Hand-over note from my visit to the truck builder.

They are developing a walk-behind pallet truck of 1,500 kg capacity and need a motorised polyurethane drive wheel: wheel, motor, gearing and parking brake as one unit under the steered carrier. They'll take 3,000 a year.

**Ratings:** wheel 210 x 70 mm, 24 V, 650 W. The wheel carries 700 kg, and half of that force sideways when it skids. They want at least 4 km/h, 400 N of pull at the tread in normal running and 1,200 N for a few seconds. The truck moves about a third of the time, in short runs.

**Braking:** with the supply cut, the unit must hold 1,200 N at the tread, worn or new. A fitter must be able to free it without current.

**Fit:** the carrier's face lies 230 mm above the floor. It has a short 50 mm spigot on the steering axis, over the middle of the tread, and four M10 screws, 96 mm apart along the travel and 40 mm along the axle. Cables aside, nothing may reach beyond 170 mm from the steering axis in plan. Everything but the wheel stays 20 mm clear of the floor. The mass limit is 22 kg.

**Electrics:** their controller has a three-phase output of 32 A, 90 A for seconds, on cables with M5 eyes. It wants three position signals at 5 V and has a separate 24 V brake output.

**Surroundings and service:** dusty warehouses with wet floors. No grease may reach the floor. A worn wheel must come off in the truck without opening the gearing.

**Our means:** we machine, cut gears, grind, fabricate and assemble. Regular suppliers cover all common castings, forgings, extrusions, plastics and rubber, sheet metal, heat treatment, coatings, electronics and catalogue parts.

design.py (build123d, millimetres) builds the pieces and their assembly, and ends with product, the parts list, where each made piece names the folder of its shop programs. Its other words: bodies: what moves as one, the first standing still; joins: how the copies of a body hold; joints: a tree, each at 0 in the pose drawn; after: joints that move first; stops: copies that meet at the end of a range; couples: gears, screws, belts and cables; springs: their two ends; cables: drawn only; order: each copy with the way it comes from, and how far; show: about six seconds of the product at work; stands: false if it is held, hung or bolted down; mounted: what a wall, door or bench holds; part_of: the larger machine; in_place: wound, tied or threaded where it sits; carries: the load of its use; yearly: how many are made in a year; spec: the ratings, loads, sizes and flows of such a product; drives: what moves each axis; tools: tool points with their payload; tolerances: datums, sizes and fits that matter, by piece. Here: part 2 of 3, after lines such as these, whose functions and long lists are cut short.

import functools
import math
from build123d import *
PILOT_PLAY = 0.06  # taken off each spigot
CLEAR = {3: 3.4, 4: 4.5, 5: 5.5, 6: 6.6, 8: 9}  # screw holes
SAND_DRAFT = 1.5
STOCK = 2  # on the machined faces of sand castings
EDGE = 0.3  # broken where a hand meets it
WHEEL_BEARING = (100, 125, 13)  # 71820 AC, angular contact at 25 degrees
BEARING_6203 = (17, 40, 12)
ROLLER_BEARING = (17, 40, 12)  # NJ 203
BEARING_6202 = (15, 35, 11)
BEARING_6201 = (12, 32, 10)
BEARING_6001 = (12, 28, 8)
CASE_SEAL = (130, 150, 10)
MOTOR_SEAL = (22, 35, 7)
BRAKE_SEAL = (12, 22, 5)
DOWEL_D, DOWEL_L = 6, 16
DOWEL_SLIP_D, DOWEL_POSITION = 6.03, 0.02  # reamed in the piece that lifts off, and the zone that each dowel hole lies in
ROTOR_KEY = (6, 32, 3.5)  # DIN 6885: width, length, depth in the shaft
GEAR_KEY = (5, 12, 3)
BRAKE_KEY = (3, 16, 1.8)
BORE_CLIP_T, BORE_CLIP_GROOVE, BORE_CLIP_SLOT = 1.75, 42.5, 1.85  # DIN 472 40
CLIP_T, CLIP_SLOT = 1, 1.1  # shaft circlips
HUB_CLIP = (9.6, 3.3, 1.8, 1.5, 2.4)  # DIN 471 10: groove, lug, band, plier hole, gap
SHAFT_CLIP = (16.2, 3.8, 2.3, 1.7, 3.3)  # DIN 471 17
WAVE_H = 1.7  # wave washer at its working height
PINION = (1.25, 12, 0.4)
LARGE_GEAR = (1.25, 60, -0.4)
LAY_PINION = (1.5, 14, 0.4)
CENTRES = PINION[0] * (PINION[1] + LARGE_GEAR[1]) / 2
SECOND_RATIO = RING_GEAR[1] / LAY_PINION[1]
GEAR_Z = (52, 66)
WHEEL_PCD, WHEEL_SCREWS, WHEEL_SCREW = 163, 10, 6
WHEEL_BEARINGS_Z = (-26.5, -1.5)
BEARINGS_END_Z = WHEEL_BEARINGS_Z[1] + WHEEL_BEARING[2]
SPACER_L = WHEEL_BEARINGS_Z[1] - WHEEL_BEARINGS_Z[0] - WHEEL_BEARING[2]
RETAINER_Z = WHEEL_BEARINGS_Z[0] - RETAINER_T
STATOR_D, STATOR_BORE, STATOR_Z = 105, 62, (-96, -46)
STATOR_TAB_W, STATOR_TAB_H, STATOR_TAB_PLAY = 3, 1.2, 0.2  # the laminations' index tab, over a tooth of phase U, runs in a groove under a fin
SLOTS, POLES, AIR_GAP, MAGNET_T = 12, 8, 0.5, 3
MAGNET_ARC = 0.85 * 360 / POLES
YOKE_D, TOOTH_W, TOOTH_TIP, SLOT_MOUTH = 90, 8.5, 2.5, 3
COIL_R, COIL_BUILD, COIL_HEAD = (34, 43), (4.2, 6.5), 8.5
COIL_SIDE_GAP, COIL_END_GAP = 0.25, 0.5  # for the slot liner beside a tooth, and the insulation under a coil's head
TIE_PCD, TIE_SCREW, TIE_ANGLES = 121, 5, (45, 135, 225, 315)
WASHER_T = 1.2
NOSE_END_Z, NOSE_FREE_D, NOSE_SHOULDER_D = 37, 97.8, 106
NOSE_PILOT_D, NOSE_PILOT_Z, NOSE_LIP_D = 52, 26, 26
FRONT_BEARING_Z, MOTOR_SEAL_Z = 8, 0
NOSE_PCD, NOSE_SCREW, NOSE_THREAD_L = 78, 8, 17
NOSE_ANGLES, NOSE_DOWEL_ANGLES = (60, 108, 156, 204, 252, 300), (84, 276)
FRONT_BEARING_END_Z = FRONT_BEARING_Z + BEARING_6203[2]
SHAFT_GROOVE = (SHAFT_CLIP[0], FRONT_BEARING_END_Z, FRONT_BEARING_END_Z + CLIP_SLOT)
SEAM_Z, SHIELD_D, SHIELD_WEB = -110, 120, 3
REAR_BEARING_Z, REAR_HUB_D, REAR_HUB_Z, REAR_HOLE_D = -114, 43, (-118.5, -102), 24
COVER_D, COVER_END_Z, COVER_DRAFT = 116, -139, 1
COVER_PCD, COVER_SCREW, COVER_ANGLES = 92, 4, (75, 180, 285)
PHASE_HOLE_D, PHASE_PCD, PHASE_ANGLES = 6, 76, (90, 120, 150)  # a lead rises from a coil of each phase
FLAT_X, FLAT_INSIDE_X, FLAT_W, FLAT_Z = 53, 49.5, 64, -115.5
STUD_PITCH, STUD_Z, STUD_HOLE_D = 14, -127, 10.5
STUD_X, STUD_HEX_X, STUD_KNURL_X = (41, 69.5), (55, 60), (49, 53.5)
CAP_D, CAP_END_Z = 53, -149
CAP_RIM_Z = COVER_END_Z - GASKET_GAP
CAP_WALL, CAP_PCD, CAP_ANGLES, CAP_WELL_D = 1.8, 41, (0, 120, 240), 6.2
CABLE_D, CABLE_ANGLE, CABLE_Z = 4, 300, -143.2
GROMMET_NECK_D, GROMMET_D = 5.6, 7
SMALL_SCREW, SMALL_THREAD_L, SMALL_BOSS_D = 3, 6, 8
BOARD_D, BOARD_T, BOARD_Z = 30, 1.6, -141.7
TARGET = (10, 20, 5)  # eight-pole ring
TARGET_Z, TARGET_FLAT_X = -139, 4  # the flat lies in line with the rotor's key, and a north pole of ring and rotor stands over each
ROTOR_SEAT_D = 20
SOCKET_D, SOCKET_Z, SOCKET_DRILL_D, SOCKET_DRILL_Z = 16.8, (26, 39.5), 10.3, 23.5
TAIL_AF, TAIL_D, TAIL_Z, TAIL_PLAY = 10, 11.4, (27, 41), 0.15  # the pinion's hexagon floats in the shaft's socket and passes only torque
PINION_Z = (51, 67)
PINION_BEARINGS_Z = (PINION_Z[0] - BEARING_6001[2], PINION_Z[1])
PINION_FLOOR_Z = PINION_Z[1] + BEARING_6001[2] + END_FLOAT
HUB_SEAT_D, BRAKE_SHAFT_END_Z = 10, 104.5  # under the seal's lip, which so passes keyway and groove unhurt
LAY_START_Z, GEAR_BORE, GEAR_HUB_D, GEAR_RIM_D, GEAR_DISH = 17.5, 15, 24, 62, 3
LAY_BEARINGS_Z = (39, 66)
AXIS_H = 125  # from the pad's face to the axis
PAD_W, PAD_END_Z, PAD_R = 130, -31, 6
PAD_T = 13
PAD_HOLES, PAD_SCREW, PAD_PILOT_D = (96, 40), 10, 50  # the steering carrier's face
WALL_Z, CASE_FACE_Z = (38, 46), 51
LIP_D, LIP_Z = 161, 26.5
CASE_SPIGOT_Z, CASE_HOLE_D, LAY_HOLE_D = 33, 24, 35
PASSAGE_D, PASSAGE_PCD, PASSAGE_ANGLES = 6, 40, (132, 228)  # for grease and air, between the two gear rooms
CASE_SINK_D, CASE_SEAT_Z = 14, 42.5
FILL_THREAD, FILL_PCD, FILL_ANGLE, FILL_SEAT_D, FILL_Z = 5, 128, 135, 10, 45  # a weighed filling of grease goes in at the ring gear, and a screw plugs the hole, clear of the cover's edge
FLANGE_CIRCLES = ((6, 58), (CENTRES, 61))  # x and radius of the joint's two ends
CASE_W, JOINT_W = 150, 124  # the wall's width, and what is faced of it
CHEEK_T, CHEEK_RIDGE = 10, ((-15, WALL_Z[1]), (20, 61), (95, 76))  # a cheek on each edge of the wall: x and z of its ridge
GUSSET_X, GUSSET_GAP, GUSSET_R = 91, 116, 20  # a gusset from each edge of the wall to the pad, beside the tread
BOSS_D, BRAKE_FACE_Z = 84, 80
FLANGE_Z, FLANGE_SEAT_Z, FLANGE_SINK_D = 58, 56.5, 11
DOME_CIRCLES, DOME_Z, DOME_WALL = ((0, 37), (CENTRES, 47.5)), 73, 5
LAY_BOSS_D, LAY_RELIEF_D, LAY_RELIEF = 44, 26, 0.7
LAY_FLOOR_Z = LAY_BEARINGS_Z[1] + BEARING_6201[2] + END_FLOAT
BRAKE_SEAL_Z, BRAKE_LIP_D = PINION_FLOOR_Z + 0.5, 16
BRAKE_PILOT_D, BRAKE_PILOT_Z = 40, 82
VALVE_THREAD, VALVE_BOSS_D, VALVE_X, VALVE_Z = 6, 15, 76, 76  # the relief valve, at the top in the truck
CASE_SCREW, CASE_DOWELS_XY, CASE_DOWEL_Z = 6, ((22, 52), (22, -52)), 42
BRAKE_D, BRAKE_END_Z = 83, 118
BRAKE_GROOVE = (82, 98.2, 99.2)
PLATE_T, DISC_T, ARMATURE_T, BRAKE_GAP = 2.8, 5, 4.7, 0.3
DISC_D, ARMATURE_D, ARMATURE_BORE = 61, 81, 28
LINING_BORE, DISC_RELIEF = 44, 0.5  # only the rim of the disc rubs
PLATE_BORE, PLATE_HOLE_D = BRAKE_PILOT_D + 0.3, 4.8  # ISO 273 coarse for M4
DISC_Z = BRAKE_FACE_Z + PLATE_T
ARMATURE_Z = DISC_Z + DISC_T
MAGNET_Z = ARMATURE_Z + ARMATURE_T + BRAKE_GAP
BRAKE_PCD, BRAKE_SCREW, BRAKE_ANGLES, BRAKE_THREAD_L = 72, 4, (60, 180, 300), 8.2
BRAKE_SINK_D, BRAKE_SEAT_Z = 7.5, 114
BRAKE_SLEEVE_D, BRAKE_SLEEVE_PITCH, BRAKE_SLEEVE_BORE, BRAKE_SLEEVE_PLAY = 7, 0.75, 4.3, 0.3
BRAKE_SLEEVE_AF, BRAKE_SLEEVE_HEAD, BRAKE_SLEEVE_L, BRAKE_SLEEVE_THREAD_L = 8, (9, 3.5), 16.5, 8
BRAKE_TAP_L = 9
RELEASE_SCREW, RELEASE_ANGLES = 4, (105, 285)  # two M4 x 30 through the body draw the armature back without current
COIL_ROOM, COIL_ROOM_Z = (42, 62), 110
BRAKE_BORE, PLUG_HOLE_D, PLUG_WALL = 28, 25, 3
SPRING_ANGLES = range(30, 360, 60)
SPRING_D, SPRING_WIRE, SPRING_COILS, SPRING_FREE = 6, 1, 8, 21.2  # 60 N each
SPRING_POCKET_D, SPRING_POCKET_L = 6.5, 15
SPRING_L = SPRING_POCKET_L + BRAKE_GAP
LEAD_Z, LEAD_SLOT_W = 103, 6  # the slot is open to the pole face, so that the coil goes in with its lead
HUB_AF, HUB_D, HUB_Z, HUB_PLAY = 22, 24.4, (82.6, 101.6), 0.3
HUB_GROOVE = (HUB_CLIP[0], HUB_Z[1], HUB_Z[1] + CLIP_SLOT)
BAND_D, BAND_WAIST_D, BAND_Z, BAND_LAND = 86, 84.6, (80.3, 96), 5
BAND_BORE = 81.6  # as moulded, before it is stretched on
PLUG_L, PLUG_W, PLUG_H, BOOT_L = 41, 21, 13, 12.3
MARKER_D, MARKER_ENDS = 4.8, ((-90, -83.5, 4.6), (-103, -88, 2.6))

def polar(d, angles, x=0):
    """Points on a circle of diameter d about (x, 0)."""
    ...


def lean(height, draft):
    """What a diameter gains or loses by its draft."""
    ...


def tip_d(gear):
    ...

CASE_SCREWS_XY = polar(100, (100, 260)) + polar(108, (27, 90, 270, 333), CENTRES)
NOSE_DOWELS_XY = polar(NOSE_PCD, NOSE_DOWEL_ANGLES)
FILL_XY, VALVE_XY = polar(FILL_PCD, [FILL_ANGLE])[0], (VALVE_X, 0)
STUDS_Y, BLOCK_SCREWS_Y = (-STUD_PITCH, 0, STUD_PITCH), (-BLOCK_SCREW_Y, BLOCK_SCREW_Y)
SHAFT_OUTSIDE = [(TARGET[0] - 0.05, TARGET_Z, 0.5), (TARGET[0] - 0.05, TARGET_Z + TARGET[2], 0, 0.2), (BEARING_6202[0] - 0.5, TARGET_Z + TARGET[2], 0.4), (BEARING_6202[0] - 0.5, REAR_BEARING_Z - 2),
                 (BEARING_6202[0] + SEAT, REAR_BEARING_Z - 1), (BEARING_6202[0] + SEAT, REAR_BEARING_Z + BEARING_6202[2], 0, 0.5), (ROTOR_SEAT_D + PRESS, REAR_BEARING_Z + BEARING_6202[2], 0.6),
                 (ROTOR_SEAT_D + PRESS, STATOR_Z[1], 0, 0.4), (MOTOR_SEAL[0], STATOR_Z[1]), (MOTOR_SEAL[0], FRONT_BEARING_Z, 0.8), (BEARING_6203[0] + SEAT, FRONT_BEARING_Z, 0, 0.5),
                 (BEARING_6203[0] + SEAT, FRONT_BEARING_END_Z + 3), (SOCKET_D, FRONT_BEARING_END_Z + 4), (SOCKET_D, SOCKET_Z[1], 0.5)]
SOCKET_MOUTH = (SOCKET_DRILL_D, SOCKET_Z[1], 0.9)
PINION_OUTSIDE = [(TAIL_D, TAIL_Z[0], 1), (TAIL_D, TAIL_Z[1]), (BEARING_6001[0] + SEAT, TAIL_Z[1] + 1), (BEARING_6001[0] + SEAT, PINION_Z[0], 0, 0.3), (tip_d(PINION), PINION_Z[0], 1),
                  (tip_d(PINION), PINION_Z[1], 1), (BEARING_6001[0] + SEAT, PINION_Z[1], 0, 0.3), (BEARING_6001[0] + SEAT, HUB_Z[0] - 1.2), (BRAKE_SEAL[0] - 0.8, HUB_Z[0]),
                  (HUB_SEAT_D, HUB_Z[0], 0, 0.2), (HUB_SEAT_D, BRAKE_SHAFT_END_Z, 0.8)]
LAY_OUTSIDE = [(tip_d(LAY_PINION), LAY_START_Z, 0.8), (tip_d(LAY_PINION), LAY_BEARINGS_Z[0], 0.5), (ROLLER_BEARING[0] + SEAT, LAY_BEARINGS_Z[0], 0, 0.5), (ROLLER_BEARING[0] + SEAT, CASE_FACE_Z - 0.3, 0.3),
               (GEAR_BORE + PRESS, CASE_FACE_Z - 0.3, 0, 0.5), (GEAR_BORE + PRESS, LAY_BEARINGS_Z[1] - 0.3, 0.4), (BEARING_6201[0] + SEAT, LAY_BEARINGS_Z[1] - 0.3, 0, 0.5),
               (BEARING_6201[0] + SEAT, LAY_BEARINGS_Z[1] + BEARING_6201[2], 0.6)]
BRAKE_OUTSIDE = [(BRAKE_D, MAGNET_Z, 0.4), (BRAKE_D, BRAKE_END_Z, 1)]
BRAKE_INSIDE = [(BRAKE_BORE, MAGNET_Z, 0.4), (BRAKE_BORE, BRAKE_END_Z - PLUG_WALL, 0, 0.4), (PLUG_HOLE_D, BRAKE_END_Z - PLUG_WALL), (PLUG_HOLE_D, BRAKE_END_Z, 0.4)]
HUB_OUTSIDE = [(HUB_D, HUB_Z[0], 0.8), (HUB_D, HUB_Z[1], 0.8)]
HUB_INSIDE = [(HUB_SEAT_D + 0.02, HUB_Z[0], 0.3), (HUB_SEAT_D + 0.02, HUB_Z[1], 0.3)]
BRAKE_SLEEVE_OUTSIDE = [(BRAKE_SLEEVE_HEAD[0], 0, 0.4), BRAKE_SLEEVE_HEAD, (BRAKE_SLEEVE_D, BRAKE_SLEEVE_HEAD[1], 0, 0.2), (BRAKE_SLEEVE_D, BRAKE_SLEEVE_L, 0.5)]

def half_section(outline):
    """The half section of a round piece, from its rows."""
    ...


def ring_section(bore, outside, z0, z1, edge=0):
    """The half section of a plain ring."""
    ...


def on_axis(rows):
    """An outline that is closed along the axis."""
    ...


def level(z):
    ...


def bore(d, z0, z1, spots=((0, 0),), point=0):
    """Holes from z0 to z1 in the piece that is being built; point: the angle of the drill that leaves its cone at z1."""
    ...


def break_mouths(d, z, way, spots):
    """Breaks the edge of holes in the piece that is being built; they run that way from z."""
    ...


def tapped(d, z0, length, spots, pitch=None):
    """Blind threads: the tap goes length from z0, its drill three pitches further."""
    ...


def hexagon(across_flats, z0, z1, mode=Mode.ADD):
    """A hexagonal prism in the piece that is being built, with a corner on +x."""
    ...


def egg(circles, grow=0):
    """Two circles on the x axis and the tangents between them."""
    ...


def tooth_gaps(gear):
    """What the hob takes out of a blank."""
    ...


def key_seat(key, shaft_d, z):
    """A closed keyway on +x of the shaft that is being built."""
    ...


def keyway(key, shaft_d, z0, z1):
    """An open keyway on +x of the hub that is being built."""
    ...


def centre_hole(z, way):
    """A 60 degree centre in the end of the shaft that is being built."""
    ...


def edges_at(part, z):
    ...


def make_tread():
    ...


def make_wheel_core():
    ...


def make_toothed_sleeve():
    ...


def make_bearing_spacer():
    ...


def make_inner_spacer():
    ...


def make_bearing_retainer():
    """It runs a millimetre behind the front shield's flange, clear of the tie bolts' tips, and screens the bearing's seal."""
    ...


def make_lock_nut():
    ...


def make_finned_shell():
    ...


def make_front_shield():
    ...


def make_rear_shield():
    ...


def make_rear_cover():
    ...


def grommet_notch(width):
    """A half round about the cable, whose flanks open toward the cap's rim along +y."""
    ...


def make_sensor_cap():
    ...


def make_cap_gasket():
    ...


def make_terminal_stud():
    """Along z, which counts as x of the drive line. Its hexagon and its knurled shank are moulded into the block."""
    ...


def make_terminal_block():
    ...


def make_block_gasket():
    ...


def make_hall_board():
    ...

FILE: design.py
def make_motor_shaft():
    d, mouth, edge = SOCKET_MOUTH
    with BuildPart() as shaft:
        revolve(half_section([(0, TARGET_Z), *SHAFT_OUTSIDE, (d, mouth, edge), (d, SOCKET_Z[0]), (0, SOCKET_Z[0])]), Axis.Z)
        revolve(ring_section(SHAFT_GROOVE[0], MOTOR_SEAL[0], *SHAFT_GROOVE[1:]), Axis.Z, mode=Mode.SUBTRACT)
        centre_hole(TARGET_Z, 1)
        bore(d, SOCKET_Z[0], SOCKET_DRILL_Z, point=140)  # room for the broach's chips
        hexagon(TAIL_AF + TAIL_PLAY, *SOCKET_Z, Mode.SUBTRACT)
        key_seat(ROTOR_KEY, ROTOR_SEAT_D, sum(STATOR_Z) / 2)
        with Locations((TARGET_FLAT_X, 0, TARGET_Z)):
            Box(TARGET[0], 2 * TARGET[0], TARGET[2], align=(Align.MIN, Align.CENTER, Align.MIN), mode=Mode.SUBTRACT)
    return shaft.part


# Gearing

def make_motor_pinion():
    with BuildPart() as pinion:
        revolve(half_section(on_axis(PINION_OUTSIDE)), Axis.Z)
        with BuildSketch(level(TAIL_Z[0])):  # flats of the tail
            Circle(TAIL_D)
            RegularPolygon(TAIL_AF / 2, 6, major_radius=False, mode=Mode.SUBTRACT)
        extrude(amount=TAIL_Z[1] - TAIL_Z[0], mode=Mode.SUBTRACT)
        extrude(level(PINION_Z[0] - 1) * tooth_gaps(PINION), amount=PINION_Z[1] - PINION_Z[0] + 2, dir=(0, 0, 1), mode=Mode.SUBTRACT)
        revolve(ring_section(HUB_GROOVE[0], HUB_D, *HUB_GROOVE[1:]), Axis.Z, mode=Mode.SUBTRACT)
        centre_hole(TAIL_Z[0], 1)
        centre_hole(BRAKE_SHAFT_END_Z, -1)
        key_seat(BRAKE_KEY, HUB_SEAT_D, sum(HUB_Z) / 2)
    return pinion.part


def make_countershaft():
    with BuildPart() as shaft:
        revolve(half_section(on_axis(LAY_OUTSIDE)), Axis.Z)
        extrude(level(LAY_START_Z - 1) * tooth_gaps(LAY_PINION), amount=LAY_BEARINGS_Z[0] - LAY_START_Z + 2, dir=(0, 0, 1), mode=Mode.SUBTRACT)
        key_seat(GEAR_KEY, GEAR_BORE, (CASE_FACE_Z + LAY_BEARINGS_Z[1]) / 2)
    return shaft.part


def gear_dish(face_z, way):
    """The forged hollow between the large gear's hub and rim, on the face that looks that way."""
    slope = lean(GEAR_DISH, 10)
    return [(GEAR_HUB_D - slope, face_z + way * GEAR_DISH), (GEAR_HUB_D + slope, face_z - way * GEAR_DISH, 0, 3),
            (GEAR_RIM_D - slope, face_z - way * GEAR_DISH, 0, 3), (GEAR_RIM_D + slope, face_z + way * GEAR_DISH)]


def make_large_gear():
    with BuildPart() as gear:
        middle = (GEAR_HUB_D + GEAR_RIM_D) / 2
        revolve(half_section([(GEAR_BORE, CASE_FACE_Z, 0.5), (middle, CASE_FACE_Z), (middle, GEAR_Z[0]), (tip_d(LARGE_GEAR), GEAR_Z[0], 0.5),
                              (tip_d(LARGE_GEAR), GEAR_Z[1], 0.5), (GEAR_BORE, GEAR_Z[1], 0.5)]), Axis.Z)
        for z, way in zip(GEAR_Z, (-1, 1)):
            revolve(half_section(gear_dish(z, way)), Axis.Z, mode=Mode.SUBTRACT)
        extrude(level(CASE_FACE_Z) * tooth_gaps(LARGE_GEAR), amount=GEAR_Z[1] - CASE_FACE_Z + 1, dir=(0, 0, 1), mode=Mode.SUBTRACT)
        keyway(GEAR_KEY, GEAR_BORE, CASE_FACE_Z, GEAR_Z[1])
    return gear.part


def cheeks(back):
    """The wall's outer layer with a cheek on each edge, out to x = back. The cover lies between them."""
    parting, floor, (start, _), (_, top) = WALL_Z[1], CASE_FACE_Z + STOCK, CHEEK_RIDGE[0], CHEEK_RIDGE[-1]
    gap = CASE_W - 2 * CHEEK_T
    with BuildPart(mode=Mode.PRIVATE) as part:
        with BuildSketch(level(parting)):
            with Locations((back, 0)):
                Rectangle(back - start + 2, CASE_W, align=(Align.MAX, Align.CENTER))
        extrude(amount=top - parting, taper=1)
        with BuildSketch(Plane.XZ) as side:
            Polygon((back, parting), (back, top), *CHEEK_RIDGE[::-1], align=None)
            fillet(side.vertices().filter_by(lambda v: start < v.X < back), 40)
        extrude(amount=CASE_W, both=True, mode=Mode.INTERSECT)
        with BuildSketch(Plane.YZ) as room:
            Polygon((-gap / 2, floor), (gap / 2, floor), ((gap + lean(top - floor, SAND_DRAFT)) / 2, top), (-(gap + lean(top - floor, SAND_DRAFT)) / 2, top), align=None)
            fillet(room.vertices().group_by(Axis.Y)[0], 3)
        extrude(amount=back, both=True, mode=Mode.SUBTRACT)
    return part.part


def tread_room():
    """The room between the two gussets, in which the tread runs."""
    inside = AXIS_H - PAD_T
    with BuildPart(mode=Mode.PRIVATE) as room:
        with BuildSketch(level(PAD_END_Z)):
            RectangleRounded(2 * inside, GUSSET_GAP + lean(WALL_Z[0] - PAD_END_Z, 1), 8)
        extrude(amount=WALL_Z[0] - PAD_END_Z, taper=1)
        fillet(edges_at(room, WALL_Z[0]), 5)
    return room.part


@functools.cache
def gear_case_casting():
    """As it leaves the sand, which parts at the wall's outer face."""
    parting, draft = WALL_Z[1], lean(WALL_Z[1] - PAD_END_Z, 1) / 2
    back = AXIS_H + STOCK + draft
    with BuildPart() as case:
        for z, start, end, width in ((parting, 0, back, CASE_W), (PAD_END_Z, draft, back - draft, PAD_W)):  # the wall, and the pad that reaches over the tread
            with BuildSketch(level(z)):
                with Locations((start, 0)):
                    Rectangle(end - start, width, align=(Align.MIN, Align.CENTER))
        loft()
        fillet(edges_at(case, PAD_END_Z).filter_by(Axis.X), PAD_R)
        with BuildSketch(Plane.XZ) as side:  # the gussets' slope
            Polygon((-1, PAD_END_Z), (AXIS_H - PAD_T, PAD_END_Z), (GUSSET_X, WALL_Z[0]), (-1, WALL_Z[0]), align=None)
            fillet(side.vertices().sort_by_distance((GUSSET_X, WALL_Z[0], 0))[0], GUSSET_R)
        extrude(amount=CASE_W, both=True, mode=Mode.SUBTRACT)
        add(tread_room(), mode=Mode.SUBTRACT)
        foot = LIP_D - lean(parting - LIP_Z, SAND_DRAFT)
        revolve(half_section([(0, parting), (LIP_D, parting), (foot, LIP_Z - STOCK), (CASE_SEAL[1] - 2 * STOCK, LIP_Z - STOCK), (CASE_SEAL[1] - 2 * STOCK - 1, NOSE_END_Z - STOCK, 0, 3),
                              (NOSE_PILOT_D + 2 * STOCK + 1, NOSE_END_Z - STOCK, 0, 3), (NOSE_PILOT_D + 2 * STOCK, CASE_SPIGOT_Z - STOCK), (0, CASE_SPIGOT_Z - STOCK)]), Axis.Z)
        fillet(edges_at(case, WALL_Z[0]).filter_by(GeomType.CIRCLE).filter_by(lambda e: e.radius > CASE_SEAL[1] / 2), 2)
        extrude(level(parting) * egg(FLANGE_CIRCLES), amount=CASE_FACE_Z + STOCK - parting, dir=(0, 0, 1), taper=SAND_DRAFT)  # the cover's joint
        fillet(case.faces().filter_by(Plane.XY).filter_by_position(Axis.Z, parting - 0.1, parting + 0.1)[0].inner_wires()[0].edges(), 3)
        add(cheeks(back))
    return case.part


PAD_HOLES_YZ = [(a * PAD_HOLES[0] / 2, b * PAD_HOLES[1] / 2) for a in (-1, 1) for b in (-1, 1)]


def make_gear_case():
    with BuildPart() as case:
        add(gear_case_casting())
        with Locations((0, 0, CASE_FACE_Z)):
            Box(4 * AXIS_H, JOINT_W, 2 * STOCK, align=(Align.CENTER, Align.CENTER, Align.MIN), mode=Mode.SUBTRACT)
        split(bisect_by=Plane.YZ.offset(AXIS_H), keep=Keep.BOTTOM)
        spigot = NOSE_PILOT_D - PILOT_PLAY
        revolve(half_section([(0, LIP_Z - 3), (LIP_D + 2, LIP_Z - 3), (LIP_D + 2, LIP_Z), (CASE_SEAL[1], LIP_Z, 0.8), (CASE_SEAL[1], NOSE_END_Z), (spigot, NOSE_END_Z),
                              (spigot, CASE_SPIGOT_Z, 0.6), (0, CASE_SPIGOT_Z)]), Axis.Z, mode=Mode.SUBTRACT)
        for x, hole, seat, z in ((0, CASE_HOLE_D, BEARING_6001[1], PINION_BEARINGS_Z[0]), (CENTRES, LAY_HOLE_D, ROLLER_BEARING[1], LAY_BEARINGS_Z[0])):
            revolve(Pos(x, 0) * half_section(on_axis([(hole, CASE_SPIGOT_Z), (hole, z), (seat, z), (seat, CASE_FACE_Z - 0.5), (seat + 1, CASE_FACE_Z)])), Axis((x, 0, 0), (0, 0, 1)), mode=Mode.SUBTRACT)
        bore(PASSAGE_D, CASE_SPIGOT_Z, CASE_FACE_Z, polar(PASSAGE_PCD, PASSAGE_ANGLES))
        bore(CLEAR[NOSE_SCREW], NOSE_END_Z, CASE_FACE_Z, polar(NOSE_PCD, NOSE_ANGLES))
        bore(CASE_SINK_D, CASE_SEAT_Z, CASE_FACE_Z, polar(NOSE_PCD, NOSE_ANGLES))
        bore(DOWEL_SLIP_D, NOSE_END_Z, CASE_FACE_Z, NOSE_DOWELS_XY)
        bore(DOWEL_D - 0.2, CASE_FACE_Z, CASE_DOWEL_Z - 1.5, CASE_DOWELS_XY, point=140)  # blind, since the sleeve's teeth run behind them
        bore(DOWEL_D, CASE_FACE_Z, CASE_DOWEL_Z - 0.5, CASE_DOWELS_XY)
        bore(CASE_SCREW, NOSE_END_Z, CASE_FACE_Z, CASE_SCREWS_XY)
        bore(FILL_SEAT_D, FILL_Z, CASE_FACE_Z, [FILL_XY])
        bore(FILL_THREAD, NOSE_END_Z, FILL_Z, [FILL_XY])
        with BuildSketch(Plane.YZ.offset(AXIS_H)):  # pilot and threads for the truck's steering carrier
            Circle(PAD_PILOT_D / 2)
            with Locations(PAD_HOLES_YZ):
                Circle(PAD_SCREW / 2)
        extrude(amount=-PAD_T - 2, mode=Mode.SUBTRACT)
    return case.part


def dome_room():
    """The large gear's room, which a sand core leaves."""
    parting, roof = CASE_FACE_Z - STOCK, DOME_Z - DOME_WALL
    with BuildPart(mode=Mode.PRIVATE) as room:
        extrude(level(parting) * egg(DOME_CIRCLES, 0.2 - DOME_WALL), amount=roof - parting, dir=(0, 0, 1), taper=2)
        fillet(edges_at(room, roof), 3)
    return room.part


@functools.cache
def gear_cover_casting():
    """As it leaves the sand, which parts at the flange."""
    parting, top = CASE_FACE_Z - STOCK, BRAKE_FACE_Z + STOCK
    with BuildPart() as cover:
        extrude(level(parting) * egg(FLANGE_CIRCLES), amount=FLANGE_Z - parting, dir=(0, 0, 1), taper=SAND_DRAFT)
        extrude(level(FLANGE_Z) * egg(DOME_CIRCLES), amount=DOME_Z - FLANGE_Z, dir=(0, 0, 1), taper=SAND_DRAFT)
        fillet(edges_at(cover, DOME_Z), 5)
        with BuildSketch(level(DOME_Z - 1)):  # bosses of the countershaft's bearing and the relief valve
            with Locations((CENTRES / 2, 0)):
                SlotCenterToCenter(CENTRES, LAY_BOSS_D)
        extrude(amount=top - DOME_Z + 1, taper=5)
        with BuildSketch(level(DOME_Z - 1)):
            with Locations((VALVE_X - VALVE_BOSS_D / 2, 0)):
                SlotCenterToCenter(VALVE_BOSS_D, VALVE_BOSS_D)
        extrude(amount=VALVE_Z + STOCK - DOME_Z + 1, taper=5)
        revolve(half_section(on_axis([(BOSS_D + lean(top - FLANGE_Z, 1), FLANGE_Z), (BOSS_D, top), (BRAKE_PILOT_D + 2 * STOCK + 1, top), (BRAKE_PILOT_D + 2 * STOCK, BRAKE_PILOT_Z + STOCK)])), Axis.Z)
        fillet(cover.faces().filter_by(Plane.XY).filter_by_position(Axis.Z, FLANGE_Z - 0.1, FLANGE_Z + 0.1)[0].inner_wires()[0].edges(), 3)
        fillet(edges_at(cover, DOME_Z).filter_by(lambda e: abs((e @ 0.5).Y) <= LAY_BOSS_D / 2 and (e @ 0.5).X < VALVE_X + VALVE_BOSS_D / 2), 2)
        add(dome_room(), mode=Mode.SUBTRACT)
    return cover.part


# x, diameter, mouth and floor of the seats of the pinion's bearing, the seal behind it and the countershaft's bearing
COVER_SEATS = [(0, BEARING_6001[1], DOME_Z - DOME_WALL, PINION_FLOOR_Z), (0, BRAKE_SEAL[1], PINION_FLOOR_Z, BRAKE_SEAL_Z + BRAKE_SEAL[2]), (CENTRES, BEARING_6201[1], DOME_Z - DOME_WALL, LAY_FLOOR_Z)]


def make_gear_cover():
    with BuildPart() as cover:
        add(gear_cover_casting())
        split(bisect_by=level(CASE_FACE_Z), keep=Keep.TOP)
        revolve(half_section([(0, BRAKE_PILOT_Z), (BRAKE_PILOT_D - 0.8, BRAKE_PILOT_Z), (BRAKE_PILOT_D, BRAKE_PILOT_Z - 0.4), (BRAKE_PILOT_D, BRAKE_FACE_Z), (LIP_D, BRAKE_FACE_Z),
                              (LIP_D, MAGNET_Z), (0, MAGNET_Z)]), Axis.Z, mode=Mode.SUBTRACT)
        roof = DOME_Z - DOME_WALL
        for x, d, mouth, floor in COVER_SEATS:
            revolve(Pos(x, 0) * half_section(on_axis([(d + 1, mouth), (d, mouth + 0.5), (d, floor)])), Axis((x, 0, 0), (0, 0, 1)), mode=Mode.SUBTRACT)
        bore(LAY_RELIEF_D, LAY_FLOOR_Z, LAY_FLOOR_Z + LAY_RELIEF, [(CENTRES, 0)])
        bore(BRAKE_LIP_D, roof, BRAKE_PILOT_Z)
        bore(CLEAR[CASE_SCREW], CASE_FACE_Z, FLANGE_Z, CASE_SCREWS_XY)
        bore(FLANGE_SINK_D, FLANGE_SEAT_Z, DOME_Z, CASE_SCREWS_XY)
        bore(DOWEL_SLIP_D, CASE_FACE_Z, FLANGE_Z + 2, CASE_DOWELS_XY)
        tapped(BRAKE_SCREW, BRAKE_FACE_Z, -BRAKE_THREAD_L, polar(BRAKE_PCD, BRAKE_ANGLES))
        bore(VALVE_BOSS_D + 1, VALVE_Z, BRAKE_FACE_Z, [VALVE_XY])
        bore(VALVE_THREAD, roof, VALVE_Z, [VALVE_XY])
    return cover.part


# Brake

def make_brake_body():
    with BuildPart() as body:
        revolve(half_section(BRAKE_OUTSIDE + BRAKE_INSIDE[::-1]), Axis.Z)
        revolve(ring_section(BRAKE_GROOVE[0], BRAKE_D + 1, *BRAKE_GROOVE[1:]), Axis.Z, mode=Mode.SUBTRACT)
        chamfer([edges_at(body, z).sort_by(SortBy.RADIUS)[-1] for z in BRAKE_GROOVE[1:]], EDGE)
        revolve(ring_section(*COIL_ROOM, MAGNET_Z, COIL_ROOM_Z), Axis.Z, mode=Mode.SUBTRACT)
        bore(SPRING_POCKET_D, MAGNET_Z, MAGNET_Z + SPRING_POCKET_L, polar(BRAKE_PCD, SPRING_ANGLES))
        bore(CLEAR[BRAKE_SCREW], MAGNET_Z, BRAKE_END_Z, polar(BRAKE_PCD, BRAKE_ANGLES))
        bore(BRAKE_SINK_D, BRAKE_SEAT_Z, BRAKE_END_Z, polar(BRAKE_PCD, BRAKE_ANGLES))
        break_mouths(BRAKE_SINK_D, BRAKE_END_Z, -1, polar(BRAKE_PCD, BRAKE_ANGLES))
        tapped(BRAKE_SLEEVE_D, MAGNET_Z, BRAKE_TAP_L, polar(BRAKE_PCD, BRAKE_ANGLES), BRAKE_SLEEVE_PITCH)
        bore(CLEAR[RELEASE_SCREW], MAGNET_Z, BRAKE_END_Z, polar(BRAKE_PCD, RELEASE_ANGLES))
        with Locations((sum(COIL_ROOM) / 4, 0, MAGNET_Z)):
            Box(BRAKE_D, LEAD_SLOT_W, LEAD_Z + LEAD_SLOT_W / 2 - MAGNET_Z, align=(Align.MIN, Align.CENTER, Align.MIN), mode=Mode.SUBTRACT)
    return body.part


def armature_outline():
    with BuildSketch(mode=Mode.PRIVATE) as outline:
        Circle(ARMATURE_D / 2)
        with Locations([Rot(0, 0, a) * Pos(BRAKE_PCD / 2 + 5, 0) for a in BRAKE_ANGLES]):
            SlotCenterToCenter(10, BRAKE_SLEEVE_D + BRAKE_SLEEVE_PLAY, mode=Mode.SUBTRACT)
        fillet(outline.vertices().filter_by(lambda v: math.hypot(v.X, v.Y) > ARMATURE_D / 2 - 0.01 and abs(v.Y) > 0.01), 1)
    return outline.sketch


def make_armature():
    with BuildPart() as armature:
        extrude(armature_outline(), amount=ARMATURE_T, dir=(0, 0, 1))
        bore(ARMATURE_BORE, 0, ARMATURE_T)
        bore(RELEASE_SCREW, 0, ARMATURE_T, polar(BRAKE_PCD, RELEASE_ANGLES))
    return armature.part


def make_brake_plate():
    with BuildPart() as plate:
        revolve(ring_section(PLATE_BORE, BRAKE_D, 0, PLATE_T), Axis.Z)
        bore(PLATE_HOLE_D, 0, PLATE_T, polar(BRAKE_PCD, BRAKE_ANGLES))
    return plate.part


def make_friction_disc(stock=0):
    """stock: what the pressing has on each face."""
    with BuildPart() as disc:
        with BuildSketch(level(DISC_T / 2)):
            Circle(DISC_D / 2)
        extrude(amount=DISC_T / 2 + stock, both=True, taper=1)
        with BuildSketch(level(-stock)) as hole:
            RegularPolygon((HUB_AF + HUB_PLAY + lean(DISC_T + stock, 1)) / 2, 6, major_radius=False)
            fillet(hole.vertices(), 1.5)
        extrude(amount=DISC_T + 2 * stock, taper=1, mode=Mode.SUBTRACT)
        for z, way in ((0, 1), (DISC_T, -1)):
            revolve(half_section(on_axis([(LINING_BORE + 2 * stock, z - way * stock), (LINING_BORE - 2 * DISC_RELIEF, z + way * DISC_RELIEF)])), Axis.Z, mode=Mode.SUBTRACT)
    return disc.part


def make_brake_hub():
    with BuildPart() as hub:
        hexagon(HUB_AF, HUB_Z[0] - 1, HUB_Z[1] + 1)
        revolve(half_section(HUB_OUTSIDE + HUB_INSIDE[::-1]), Axis.Z, mode=Mode.INTERSECT)
        keyway(BRAKE_KEY, HUB_SEAT_D, *HUB_Z)
    return hub.part


def make_brake_sleeve():
    with BuildPart() as sleeve:
        hexagon(BRAKE_SLEEVE_AF, 0, BRAKE_SLEEVE_L)
        revolve(half_section(on_axis(BRAKE_SLEEVE_OUTSIDE)), Axis.Z, mode=Mode.INTERSECT)
        bore(BRAKE_SLEEVE_BORE, 0, BRAKE_SLEEVE_L)
    return sleeve.part


def make_brake_spring():
    with BuildPart() as spring:
        revolve(ring_section(SPRING_D - 2 * SPRING_WIRE, SPRING_D, 0, SPRING_L), Axis.Z)
    return spring.part


def make_dust_band():
    z0, z1 = BAND_Z
    with BuildPart() as band:
        revolve(half_section([(BAND_BORE, z0), (BAND_D, z0, 0, 0.6), (BAND_D, z0 + BAND_LAND + 1, 0, 2), (BAND_WAIST_D, (z0 + z1) / 2 + 0.5, 0, 0.5), (BAND_D, z1 - BAND_LAND + 1, 0, 2),
                              (BAND_D, z1, 0, 0.6), (BAND_BORE, z1)]), Axis.Z)
    return band.part

# Bought parts

def make_stator_stack():
    with BuildPart() as stack:
        revolve(ring_section(STATOR_BORE, STATOR_D, *STATOR_Z, 0.4), Axis.Z)
        with BuildSketch(level(STATOR_Z[0])):
            RectangleRounded(STATOR_D / 2 + STATOR_TAB_H, STATOR_TAB_W, 0.4, align=(Align.MIN, Align.CENTER))
            Circle(YOKE_D / 2 + 1, mode=Mode.SUBTRACT)
        extrude(amount=STATOR_Z[1] - STATOR_Z[0])
        with BuildSketch(level(STATOR_Z[0])):
            Circle(YOKE_D / 2)
            Circle(STATOR_BORE / 2 + TOOTH_TIP, mode=Mode.SUBTRACT)
            with PolarLocations(YOKE_D / 2, SLOTS):
                Rectangle(YOKE_D - STATOR_BORE, TOOTH_W, mode=Mode.SUBTRACT)
            with PolarLocations(STATOR_BORE / 2 + 1, SLOTS, 180 / SLOTS):
                Rectangle(2 * TOOTH_TIP, SLOT_MOUTH)
        extrude(amount=STATOR_Z[1] - STATOR_Z[0], mode=Mode.SUBTRACT)
    return stack.part


def make_phase_winding():
    """Four coils, each on its own tooth."""
    stack = STATOR_Z[1] - STATOR_Z[0]
    with BuildPart(mode=Mode.PRIVATE) as coil:
        for r, build in zip(COIL_R, COIL_BUILD):
            with BuildSketch(Plane.YZ.offset(r)):
                with Locations((0, sum(STATOR_Z) / 2)):
                    RectangleRounded(TOOTH_W + 2 * build, stack + 2 * COIL_HEAD, build + 2)
        loft()
        with Locations((sum(COIL_R) / 2, 0, sum(STATOR_Z) / 2)):
            Box(YOKE_D, TOOTH_W + 2 * COIL_SIDE_GAP, stack + 2 * COIL_END_GAP, mode=Mode.SUBTRACT)
    with BuildPart() as winding:
        with PolarLocations(0, SLOTS // 3):
            add(coil.part)
    return winding.part


ROTOR_D = STATOR_BORE - 2 * AIR_GAP


def make_rotor_core():
    with BuildPart() as core:
        revolve(ring_section(ROTOR_SEAT_D, ROTOR_D - 2 * MAGNET_T, *STATOR_Z, 0.4), Axis.Z)
        bore(8, *STATOR_Z, polar(38, TIE_ANGLES))
        keyway(ROTOR_KEY, ROTOR_SEAT_D, *STATOR_Z)
    return core.part


def make_rotor_magnet():
    with BuildPart() as magnet:
        revolve(Rot(0, 0, -MAGNET_ARC / 2) * ring_section(ROTOR_D - 2 * MAGNET_T, ROTOR_D, *STATOR_Z), Axis.Z, MAGNET_ARC)
    return magnet.part


def make_target_magnet():
    with BuildPart() as magnet:
        revolve(ring_section(*TARGET[:2], 0, TARGET[2], 0.3), Axis.Z)
        with BuildSketch():  # the flat in its bore
            Circle(TARGET[0] / 2 + 1)
            split(bisect_by=Plane.YZ.offset(TARGET_FLAT_X + 0.03))
        extrude(amount=TARGET[2])
    return magnet.part


def ball_circle(size):
    """Diameter of a bearing's ball circle and of its balls."""
    return (size[0] + size[1]) / 2, (size[1] - size[0]) * 0.27


def make_bearing_ring(size, outer, angular=False):
    """One ring with its raceway; the outer one carries a seal on each side. With angular contact it has one shoulder, on its upper side."""
    circle, ball = ball_circle(size)
    inner_d, outer_d, width = circle - 0.66 * ball, circle + 0.66 * ball, size[2]
    with BuildPart() as ring:
        if outer:
            revolve(half_section([(outer_d, 0), (size[1], 0, 0.6), (size[1], width, 0.6), (outer_d, width)]), Axis.Z)
            if angular:
                bore(circle + 0.95 * ball, 0, width / 2)
            for z in (0.4, width - 1.2):
                revolve(ring_section(inner_d + 0.1, circle + ball, z, z + 0.8), Axis.Z)
        else:
            revolve(half_section([(size[0], 0, 0.6), (inner_d, 0), (inner_d, width), (size[0], width, 0.6)]), Axis.Z)
        with Locations((0, 0, width / 2)):
            Torus(circle / 2, ball / 2 + 0.03, mode=Mode.SUBTRACT)
    return ring.part


def make_bearing_balls(size):
    circle, ball = ball_circle(size)
    with BuildPart() as balls:
        revolve(ring_section(circle - 0.4 * ball, circle + 0.4 * ball, size[2] / 2 - 0.5, size[2] / 2 + 0.5), Axis.Z)  # the cage
        with Locations((0, 0, size[2] / 2)):
            with PolarLocations(circle / 2, round(1.8 * circle / ball)):
                Sphere(ball / 2, rotation=(0, 0, 90))
    return balls.part


ROLLER_TRACK_D, ROLLER_D, ROLLER_L, ROLLERS, ROLLER_RIBS_D = 22.1, 6.5, 7, 11, (25, 32.4)


def make_roller_ring(outer):
    """The outer ring has two ribs, the inner one a rib on its upper side."""
    d, outside, width = ROLLER_BEARING
    low, high = (width - ROLLER_L) / 2 - 0.03, (width + ROLLER_L) / 2 + 0.03
    with BuildPart() as ring:
        if outer:
            track, rib = ROLLER_TRACK_D + 2 * ROLLER_D + 0.04, ROLLER_RIBS_D[1]
            revolve(half_section([(rib, 0), (outside, 0, 0.6), (outside, width, 0.6), (rib, width), (rib, high), (track, high), (track, low), (rib, low)]), Axis.Z)
        else:
            track, rib = ROLLER_TRACK_D - 0.04, ROLLER_RIBS_D[0]
            revolve(half_section([(d, 0, 0.6), (track, 0, 0.4), (track, high), (rib, high), (rib, width), (d, width, 0.6)]), Axis.Z)
    return ring.part


def make_rollers():
    circle, middle = ROLLER_TRACK_D + ROLLER_D, ROLLER_BEARING[2] / 2
    with BuildPart() as rollers:
        revolve(ring_section(circle - 1.5, circle + 1.5, middle - ROLLER_L / 2 - 1, middle + ROLLER_L / 2 + 1), Axis.Z)  # the cage
        with Locations((0, 0, middle)):
            with PolarLocations(circle / 2, ROLLERS):
                Cylinder(ROLLER_D / 2, ROLLER_L)
    return rollers.part


def make_lip_seal(size):
    """The air side lies on z = 0."""
    d, outside, w = size
    case = [(0.93, 0), (1, 0.1), (1, 0.9), (0.93, 1), (0.76, 1), (0.72, 0.95), (0.72, 0.28)]
    lip = [(0.3, 0.28), (0.25, 0.42), (0.3, 0.56), (0.3, 0.76), (0.36, 0.8), (0.36, 0.88), (0.3, 0.95), (0.23, 0.95), (0, 0.72), (0.205, 0.28), (0.22, 0)]
    with BuildPart() as seal:
        revolve(half_section([(d + a * (outside - d), b * w) for a, b in case] + [(d + 2 * a * w, b * w) for a, b in lip]), Axis.Z)
        with Locations((0, 0, 0.66 * w)):
            Torus(d / 2 + 0.34 * w, 0.07 * w)  # the garter spring
    return seal.part


def make_bore_circlip():
    outer, lug, band, hole, gap = BORE_CLIP_GROOVE / 2, 5.8, 3.9, 2.5, 7
    with BuildPart() as ring:
        with BuildSketch():
            Circle(outer)
            with Locations((0, -0.2 * band)):
                Circle(outer - 0.8 * band, mode=Mode.SUBTRACT)
            with Locations((0, -outer)):
                RectangleRounded(gap + 4 * hole, 2 * lug + 1, 1)
            Circle(outer, mode=Mode.INTERSECT)
            Rectangle(gap, 2 * outer, align=(Align.CENTER, Align.MAX), mode=Mode.SUBTRACT)
            with Locations([(side * (gap / 2 + hole), lug - hole - outer + 0.8) for side in (-1, 1)]):
                Circle(hole / 2, mode=Mode.SUBTRACT)
        extrude(amount=BORE_CLIP_T)
    return ring.part


def make_shaft_circlip(size):
    groove, lug, band, hole, gap = size
    inner, wide = groove / 2, 2 * hole
    across = (gap + wide) / 2
    with BuildPart() as ring:
        with BuildSketch():
            with Locations((0, 0.2 * band)):
                Circle(inner + 0.8 * band)
            with Locations((-across, -0.6 * inner), (across, -0.6 * inner)):
                Rectangle(wide, inner + lug, align=(Align.CENTER, Align.MAX))
            Circle(inner + lug, mode=Mode.INTERSECT)
            Circle(inner, mode=Mode.SUBTRACT)
            Rectangle(gap, inner + 2 * lug, align=(Align.CENTER, Align.MAX), mode=Mode.SUBTRACT)
            with Locations([(side * across, -math.sqrt((inner + lug - hole) ** 2 - across ** 2)) for side in (-1, 1)]):
                Circle(hole / 2, mode=Mode.SUBTRACT)
        extrude(amount=CLIP_T)
    return ring.part


def make_wave_washer():
    sheet, wave = 0.4, (WAVE_H - 0.4) / 2
    turns = [math.radians(10 * k) for k in range(36)]
    rims = [Edge.make_spline([(d / 2 * math.cos(a), d / 2 * math.sin(a), wave + wave * math.cos(3 * a)) for a in turns], periodic=True) for d in (29, 34.6)]
    with BuildPart() as washer:
        extrude(Face.make_surface_from_curves(*rims), amount=sheet, dir=(0, 0, 1))
    return washer.part


def make_key(key):
    with BuildPart() as part:
        with BuildSketch():
            SlotOverall(key[1], key[0])
        extrude(amount=key[0])
        chamfer(part.faces().sort_by(Axis.Z)[0].edges() + part.faces().sort_by(Axis.Z)[-1].edges(), 0.2 if key[0] < 5 else 0.3)
    return part.part


def make_dowel():
    with BuildPart() as pin:
        revolve(ring_section(0, DOWEL_D, 0, DOWEL_L, 0.6), Axis.Z)
    return pin.part


def make_cap_screw(d, length):
    head, key = {3: (5.5, 2.5), 4: (7, 3), 5: (8.5, 4), 6: (10, 5), 8: (13, 6)}[d]
    with BuildPart() as screw:
        revolve(half_section(on_axis([(d, -length, min(0.12 * d, 0.6)), (d, 0), (head, 0), (head, d, 0.08 * d)])), Axis.Z)
        with BuildSketch(level(d)):
            RegularPolygon(key / 2, 6, major_radius=False)
        extrude(amount=-0.55 * d, mode=Mode.SUBTRACT)
    return screw.part


SUNK_HEAD_D = 2.24 * SMALL_SCREW


def make_sunk_screw(length):
    with BuildPart() as screw:
        revolve(half_section(on_axis([(SMALL_SCREW, -length, 0.3), (SMALL_SCREW, (SMALL_SCREW - SUNK_HEAD_D) / 2), (SUNK_HEAD_D, 0)])), Axis.Z)
        hexagon(2, -1.3, 0, Mode.SUBTRACT)
    return screw.part


PLAIN_WASHER = (4.3, 9, 0.8)


def make_plain_washer():
    with BuildPart() as washer:
        revolve(ring_section(*PLAIN_WASHER[:2], 0, PLAIN_WASHER[2]), Axis.Z)
    return washer.part


def make_spring_washer():
    with BuildPart() as washer:
        revolve(ring_section(5.6, 9.2, 0, WASHER_T), Axis.Z)
        with Locations(Location((4.6, 0, WASHER_T / 2), (30, 0, 0))):
            Box(4.6, 0.3, 4 * WASHER_T, mode=Mode.SUBTRACT)
    return washer.part


NUT_H = 4.7


def make_nut():
    with BuildPart() as nut:
        with BuildSketch():
            RegularPolygon(4, 6, major_radius=False)
        extrude(amount=NUT_H)
        revolve(half_section([(5, -1), (6, -1), (10, 1), (10, NUT_H - 1), (6, NUT_H + 1), (5, NUT_H + 1)]), Axis.Z, mode=Mode.INTERSECT)
    return nut.part


def make_cap_grommet():
    """The cap's wall lies in its groove; its flat side fills the notch and lies on the gasket."""
    r1, r0, flat = CAP_D / 2, CAP_D / 2 - CAP_WALL - 0.5, CAP_RIM_Z - CABLE_Z
    with BuildPart() as grommet:
        revolve(half_section(on_axis([(GROMMET_D, r0 - 1.5, 0.4), (GROMMET_D, r0), (GROMMET_NECK_D, r0), (GROMMET_NECK_D, r1), (GROMMET_D, r1), (GROMMET_D - 1, r1 + 2, 0, 0.5)])), Axis.Z)
        extrude(level(r0) * Rot(0, 0, 90) * grommet_notch(GROMMET_NECK_D), amount=r1 - r0, dir=(0, 0, 1))
        split(bisect_by=Plane.YZ.offset(-flat))
        bore(CABLE_D, 0, CAP_D)
    return grommet.part


def make_lead_grommet():
    """Its tongue slides into the brake body's slot and closes it."""
    r, start = BRAKE_D / 2, COIL_ROOM[1] / 2 + 1
    with BuildPart() as grommet:
        with Locations((-LEAD_SLOT_W / 2, 0, start)):
            Box(LEAD_Z + LEAD_SLOT_W / 2 - MAGNET_Z - 0.5, LEAD_SLOT_W + 0.2, r - start - 0.2, align=(Align.MIN, Align.CENTER, Align.MIN))
        revolve(half_section(on_axis([(LEAD_SLOT_W - 0.4, r - 1), (LEAD_SLOT_W - 0.4, r), (GROMMET_D + 1, r), (GROMMET_D, r + 3, 0, 0.5)])), Axis.Z)
        bore(CABLE_D, 0, BRAKE_D)
    return grommet.part


def make_brake_coil():
    with BuildPart() as coil:
        revolve(ring_section(COIL_ROOM[0] + 0.2, COIL_ROOM[1] - 0.2, MAGNET_Z + 0.5, COIL_ROOM_Z, 0.6), Axis.Z)
    return coil.part


def make_hole_plug():
    with BuildPart() as plug:
        revolve(half_section([(0, 0), (PLUG_HOLE_D - 2.6, 0), (PLUG_HOLE_D - 2.6, -9.5), (PLUG_HOLE_D - 1, -9.5), (PLUG_HOLE_D + 0.9, -PLUG_WALL - 0.8), (PLUG_HOLE_D - 0.1, -PLUG_WALL),
                              (PLUG_HOLE_D - 0.1, 0), (30, 0), (30, 1.5, 0, 1), (0, 1.5)]), Axis.Z)
        with Locations((0, 0, -5.5)):
            with PolarLocations(PLUG_HOLE_D / 2, 6):
                Box(6, 2.3, 9.5, mode=Mode.SUBTRACT)
    return plug.part


def make_release_plug():
    d = CLEAR[RELEASE_SCREW]
    with BuildPart() as plug:
        revolve(half_section([(0, 0), (d - 1.6, 0), (d - 1.6, -5), (d - 0.3, -5), (d + 0.1, -3.5), (d + 0.1, 0), (7, 0), (7, 1, 0, 0.5), (0, 1)]), Axis.Z)
    return plug.part


def make_relief_valve():
    with BuildPart() as valve:
        revolve(half_section(on_axis([(VALVE_THREAD, -5.5, 0.6), (VALVE_THREAD, 4), (7, 4), (7, 7, 0.4), (3, 7), (3, 7.4), (6, 7.4), (6, 8.5, 0, 0.6)])), Axis.Z)  # body and sprung poppet
        hexagon(8, 0, 4)
        bore(3, -5.5, 5)
    return valve.part


def make_sensor_plug():
    """A sealed five-way housing with its boot. The mouth lies on x = 0, the cable leaves along +x."""
    middle = PLUG_H / 2
    with BuildPart() as plug:
        for start, length, shrink, radius in ((0, 14, 0.6, 3), (14, 14, 1.6, 3), (28, 3, 0, 3), (31, 3, 1.2, 3), (34, 3, 0, 3.5)):
            with BuildSketch(Plane.YZ.offset(start)):
                with Locations((0, middle)):
                    RectangleRounded(PLUG_W - shrink, PLUG_H - shrink * (start > 0), radius)
            extrude(amount=length)
        for x, width, height in ((37, PLUG_W - 1, PLUG_H - 1), (PLUG_L, 12, 8.5)):
            with BuildSketch(Plane.YZ.offset(x)):
                with Locations((0, middle)):
                    RectangleRounded(width, height, 3.5)
        loft()
        boot = [(PLUG_L + 2.2 * k + step, d - 0.35 * k) for k in range(6) for step, d in ((0, 7.8), (1.3, 7.8), (1.3, 6.8), (2.2, 6.8))][:-2]
        revolve(Pos(0, 0, middle) * Rot(0, 90, 0) * half_section(on_axis([(d, x) for x, d in boot])), Axis((0, 0, middle), (1, 0, 0)))
        with Locations((2, PLUG_W / 2 - 0.5, middle)):  # keying rib
            Box(8, 2, 4, align=(Align.MIN, Align.MIN, Align.CENTER))
        with Locations([(x, side * (PLUG_W / 2 - 0.7), middle) for x in (15, 24) for side in (-1, 1)]):  # side rails
            Box(8, 2, 3)
        with Locations((11.5, 0, PLUG_H - 0.5)):  # the bar behind the latch
            Box(1.5, PLUG_W - 8, 1.3, align=(Align.CENTER, Align.CENTER, Align.MIN))
        with BuildSketch(Plane.XZ):  # latch ramp
            Polygon((3, PLUG_H - 0.5), (8, PLUG_H - 0.5), (8, PLUG_H + 1.5), (7, PLUG_H + 1.5), align=None)
        extrude(amount=2.5, both=True)
        with BuildSketch(level(PLUG_H)):
            with Locations([(21, y) for y in (-4.8, 0, 4.8)]):
                SlotOverall(9.5, 2.2)
        extrude(amount=-3, mode=Mode.SUBTRACT)
        with BuildSketch(Plane.YZ):
            with Locations((0, middle)):
                RectangleRounded(PLUG_W - 3.6, PLUG_H - 3, 2)
            with Locations([(3.2 * k, middle) for k in range(-2, 3)]):
                Rectangle(1.5, 0.8, mode=Mode.SUBTRACT)  # the tabs
        extrude(amount=13, mode=Mode.SUBTRACT)
    return plug.part


def make_marker_sleeve():
    with BuildPart() as sleeve:
        revolve(ring_section(CABLE_D, MARKER_D, 0, math.dist(*MARKER_ENDS)), Axis.Z)
    return sleeve.part


# Placing

AXIS = Pos(0, 0, AXIS_H) * Rot(0, 90, 0)
LAY_TURN = 180 / LARGE_GEAR[1]  # a gap of the large gear faces the pinion
LAY = AXIS * Pos(CENTRES, 0) * Rot(0, 0, LAY_TURN)
WHEEL = AXIS * Rot(0, 0, LAY_TURN / SECOND_RATIO)
OVER = Rot(180, 0, 0)
RADIAL = Rot(0, 90, 0)
MARKER_WAY = Vector(MARKER_ENDS[1]) - Vector(MARKER_ENDS[0])


def at(z, spot=(0, 0), frame=AXIS):
    return frame * Pos(*spot, z)


def on_stud(x, y):
    return AXIS * Pos(x, y, STUD_Z) * RADIAL


def point(z, spot=(0, 0)):
    """A point of the drive line, in the product's frame."""
    return [z, spot[1], AXIS_H - spot[0]]


def outward(angle):
    """A radial direction, in the product's frame."""
    return [0, math.sin(math.radians(angle)), -math.cos(math.radians(angle))]


def cable(d, finish, rows):
    """A cable on the frame. A row is a point, or a point and the cable's direction there."""
    places = [Vector(row[0] if len(row) == 2 else row) for row in rows]
    ways = [Vector(row[1]) if len(row) == 2 else (places[min(k + 1, len(rows) - 1)] - places[max(k - 1, 0)]) for k, row in enumerate(rows)]
    return {"d": d, "finish": finish, "through": [["frame", list(place), list(way.normalized())] for place, way in zip(places, ways)]}


def phase_lead(angle, z, y, colour):
    """From a coil's head through the rear shield, round the bearing's hub at the height z, into the cup of the stud at y."""
    rise, turn = polar(PHASE_PCD, [angle])[0], polar(PHASE_PCD - 14, [angle - 22])[0]
    rows = [(point(STATOR_Z[0] - COIL_HEAD + 0.5, rise), MOTOR_SIDE), (point(SEAM_Z, rise), MOTOR_SIDE), (point(z, turn), outward(angle - 130))]
    if y < 0:
        rows.append((point((z + STUD_Z) / 2, (STUD_X[0] - 14, y + 14)), outward(270)))
    elif y == 0:
        rows.append((point(z, (STUD_X[0] - 17, y + 17)), outward(295)))
    else:
        rows.append((point(z, (0, PHASE_PCD / 2 - 7)), outward(350)))
    return cable(3.5, colour, [*rows, (point(STUD_Z, (STUD_X[0], y)), PAD_SIDE)])


def put(names, way, travel):
    return {"put": [names] if isinstance(names, str) else names, "from": way, "travel": travel}


def bearing(name, k, rolling="balls"):
    return [f"{name} {part}-{k}" for part in ("outer ring", "inner ring", rolling)]


def bought_bearing(name, title, grams, rolling="balls"):
    return {f"{name} {part}": {"bought": title, "material": "bearing steel", "finish": finish, "grams": round(grams * share, 1)}
            for part, finish, share in (("outer ring", "ground steel", 0.53), ("inner ring", "ground steel", 0.34), (rolling, "chrome", 0.13))}


def bought_seal(size, grams):
    return {"bought": "rotary shaft seal {} x {} x {}, type A, nbr".format(*size), "material": "rubber", "finish": "black rubber", "grams": grams}


def bought_key(key, grams):
    return {"bought": f"parallel key DIN6885 A {key[0]} x {key[0]} x {key[1]}, steel C45", "material": "steel C45", "finish": "bright steel", "grams": grams}


def bought_ring(title, grams):
    return {"bought": title, "material": "spring steel", "finish": "blackened spring steel", "grams": grams, "flexible": True}


def thread(male, d, pitch, z0, z1, spots=((0, 0),)):
    return [{"male": male, "d": d, "pitch": pitch, "from": [*spot, z0], "to": [*spot, z1]} for spot in spots]


def dowel_holes(d, z, spots):
    return [{"at": [*spot, z], "d": d, "size": "H7", "position": DOWEL_POSITION} for spot in spots]


def copies(name, count):
    return [f"{name}-{k + 1}" for k in range(count)]


if __name__ == "__main__":
    wheel_outer, wheel_inner, wheel_balls = make_bearing_ring(WHEEL_BEARING, True, angular=True), make_bearing_ring(WHEEL_BEARING, False), make_bearing_balls(WHEEL_BEARING)
    winding, magnet, dowel, spring, brake_sleeve = make_phase_winding(), make_rotor_magnet(), make_dowel(), make_brake_spring(), make_brake_sleeve()
    stud, nut, spring_washer, plain_washer, release_plug = make_terminal_stud(), make_nut(), make_spring_washer(), make_plain_washer(), make_release_plug()
    pinion_outer, pinion_inner, pinion_balls = make_bearing_ring(BEARING_6001, True), make_bearing_ring(BEARING_6001, False), make_bearing_balls(BEARING_6001)
    tie_bolt, wheel_screw, nose_screw, case_screw = make_cap_screw(TIE_SCREW, 80), make_cap_screw(WHEEL_SCREW, 16), make_cap_screw(NOSE_SCREW, 20), make_cap_screw(CASE_SCREW, 16)
    cover_screw, brake_screw, small_screw, block_screw = make_cap_screw(COVER_SCREW, 10), make_cap_screw(BRAKE_SCREW, 40), make_cap_screw(SMALL_SCREW, 8), make_cap_screw(COVER_SCREW, 12)
    retainer_screw = make_sunk_screw(8)
    back_to_back = (at(WHEEL_BEARINGS_Z[0]), at(BEARINGS_END_Z) * OVER)
    assembly = Compound(children=[
        AXIS * make_gear_case(),  # Gear case-1
        AXIS * make_gear_cover(),  # Gear cover-1
        AXIS * make_front_shield(),  # Front shield-1
        AXIS * make_finned_shell(),  # Finned shell-1
        AXIS * make_rear_shield(),  # Rear shield-1
        AXIS * make_rear_cover(),  # Rear cover-1
        AXIS * make_sensor_cap(),  # Sensor cap-1
        at(COVER_END_Z) * OVER * make_cap_gasket(),  # Cap gasket-1
        on_stud(0, 0) * make_terminal_block(),  # Terminal block-1
        *[on_stud(0, y) * stud for y in STUDS_Y],  # Terminal stud
        on_stud(FLAT_X, 0) * make_block_gasket(),  # Block gasket-1
        at(BOARD_Z - BOARD_T) * make_hall_board(),  # Hall board-1
        WHEEL * make_tread(),  # Tread-1
        WHEEL * make_wheel_core(),  # Wheel core-1
        WHEEL * make_toothed_sleeve(),  # Toothed sleeve-1
        at(WHEEL_BEARINGS_Z[1] - SPACER_L) * make_bearing_spacer(),  # Bearing spacer-1
        at(WHEEL_BEARINGS_Z[1] - SPACER_L) * make_inner_spacer(),  # Inner spacer-1
        at(RETAINER_Z, frame=WHEEL) * make_bearing_retainer(),  # Bearing retainer-1
        AXIS * make_lock_nut(),  # Lock nut-1
        AXIS * make_motor_shaft(),  # Motor shaft-1
        AXIS * make_motor_pinion(),  # Motor pinion-1
        LAY * make_countershaft(),  # Countershaft-1
        LAY * make_large_gear(),  # Large gear-1
        AXIS * make_brake_body(),  # Brake body-1
        at(BRAKE_FACE_Z) * make_brake_plate(),  # Brake plate-1
        at(DISC_Z) * make_friction_disc(),  # Friction disc-1
        at(ARMATURE_Z) * make_armature(),  # Armature-1
        AXIS * make_brake_hub(),  # Brake hub-1
        *[at(DISC_Z, spot) * brake_sleeve for spot in polar(BRAKE_PCD, BRAKE_ANGLES)],  # Brake sleeve
        *[at(MAGNET_Z - BRAKE_GAP, spot) * spring for spot in polar(BRAKE_PCD, SPRING_ANGLES)],  # Brake spring
        AXIS * make_dust_band(),  # Dust band-1
        AXIS * make_brake_coil(),  # Brake coil-1
        at(BRAKE_END_Z) * make_hole_plug(),  # Hole plug-1
        *[at(BRAKE_END_Z, spot) * release_plug for spot in polar(BRAKE_PCD, RELEASE_ANGLES)],  # Release plug
        AXIS * make_stator_stack(),  # Stator stack-1
        *[AXIS * Rot(0, 0, k * 360 / SLOTS) * winding for k in range(3)],  # Phase winding
        AXIS * make_rotor_core(),  # Rotor core-1
        *[AXIS * Rot(0, 0, k * 360 / POLES) * magnet for k in range(POLES)],  # Rotor magnet
        at(TARGET_Z) * make_target_magnet(),  # Target magnet-1
        *[place * wheel_outer for place in back_to_back],  # Wheel bearing outer ring
        *[place * wheel_inner for place in back_to_back],  # Wheel bearing inner ring
        *[place * wheel_balls for place in back_to_back],  # Wheel bearing balls
        at(FRONT_BEARING_Z) * make_bearing_ring(BEARING_6203, True),  # Bearing 6203 outer ring-1
        at(FRONT_BEARING_Z) * make_bearing_ring(BEARING_6203, False),  # Bearing 6203 inner ring-1
        at(FRONT_BEARING_Z) * make_bearing_balls(BEARING_6203),  # Bearing 6203 balls-1
        at(LAY_BEARINGS_Z[0], frame=LAY) * make_roller_ring(True),  # Roller bearing outer ring-1
        at(LAY_BEARINGS_Z[0], frame=LAY) * make_roller_ring(False),  # Roller bearing inner ring-1
        at(LAY_BEARINGS_Z[0], frame=LAY) * make_rollers(),  # Roller bearing rollers-1
        at(REAR_BEARING_Z) * make_bearing_ring(BEARING_6202, True),  # Bearing 6202 outer ring-1
        at(REAR_BEARING_Z) * make_bearing_ring(BEARING_6202, False),  # Bearing 6202 inner ring-1
        at(REAR_BEARING_Z) * make_bearing_balls(BEARING_6202),  # Bearing 6202 balls-1
        at(LAY_BEARINGS_Z[1], frame=LAY) * make_bearing_ring(BEARING_6201, True),  # Bearing 6201 outer ring-1
        at(LAY_BEARINGS_Z[1], frame=LAY) * make_bearing_ring(BEARING_6201, False),  # Bearing 6201 inner ring-1
        at(LAY_BEARINGS_Z[1], frame=LAY) * make_bearing_balls(BEARING_6201),  # Bearing 6201 balls-1
        *[at(z) * pinion_outer for z in PINION_BEARINGS_Z],  # Bearing 6001 outer ring
        *[at(z) * pinion_inner for z in PINION_BEARINGS_Z],  # Bearing 6001 inner ring
        *[at(z) * pinion_balls for z in PINION_BEARINGS_Z],  # Bearing 6001 balls
        at(NOSE_END_Z - CASE_SEAL[2]) * make_lip_seal(CASE_SEAL),  # Case seal-1
        at(MOTOR_SEAL_Z) * make_lip_seal(MOTOR_SEAL),  # Motor seal-1
        at(BRAKE_SEAL_Z + BRAKE_SEAL[2]) * OVER * make_lip_seal(BRAKE_SEAL),  # Brake seal-1
        at(FRONT_BEARING_END_Z) * make_bore_circlip(),  # Bore circlip-1
        at(FRONT_BEARING_END_Z) * make_shaft_circlip(SHAFT_CLIP),  # Shaft circlip-1
        at(HUB_Z[1]) * make_shaft_circlip(HUB_CLIP),  # Hub circlip-1
        at(REAR_BEARING_Z - WAVE_H) * make_wave_washer(),  # Wave washer-1
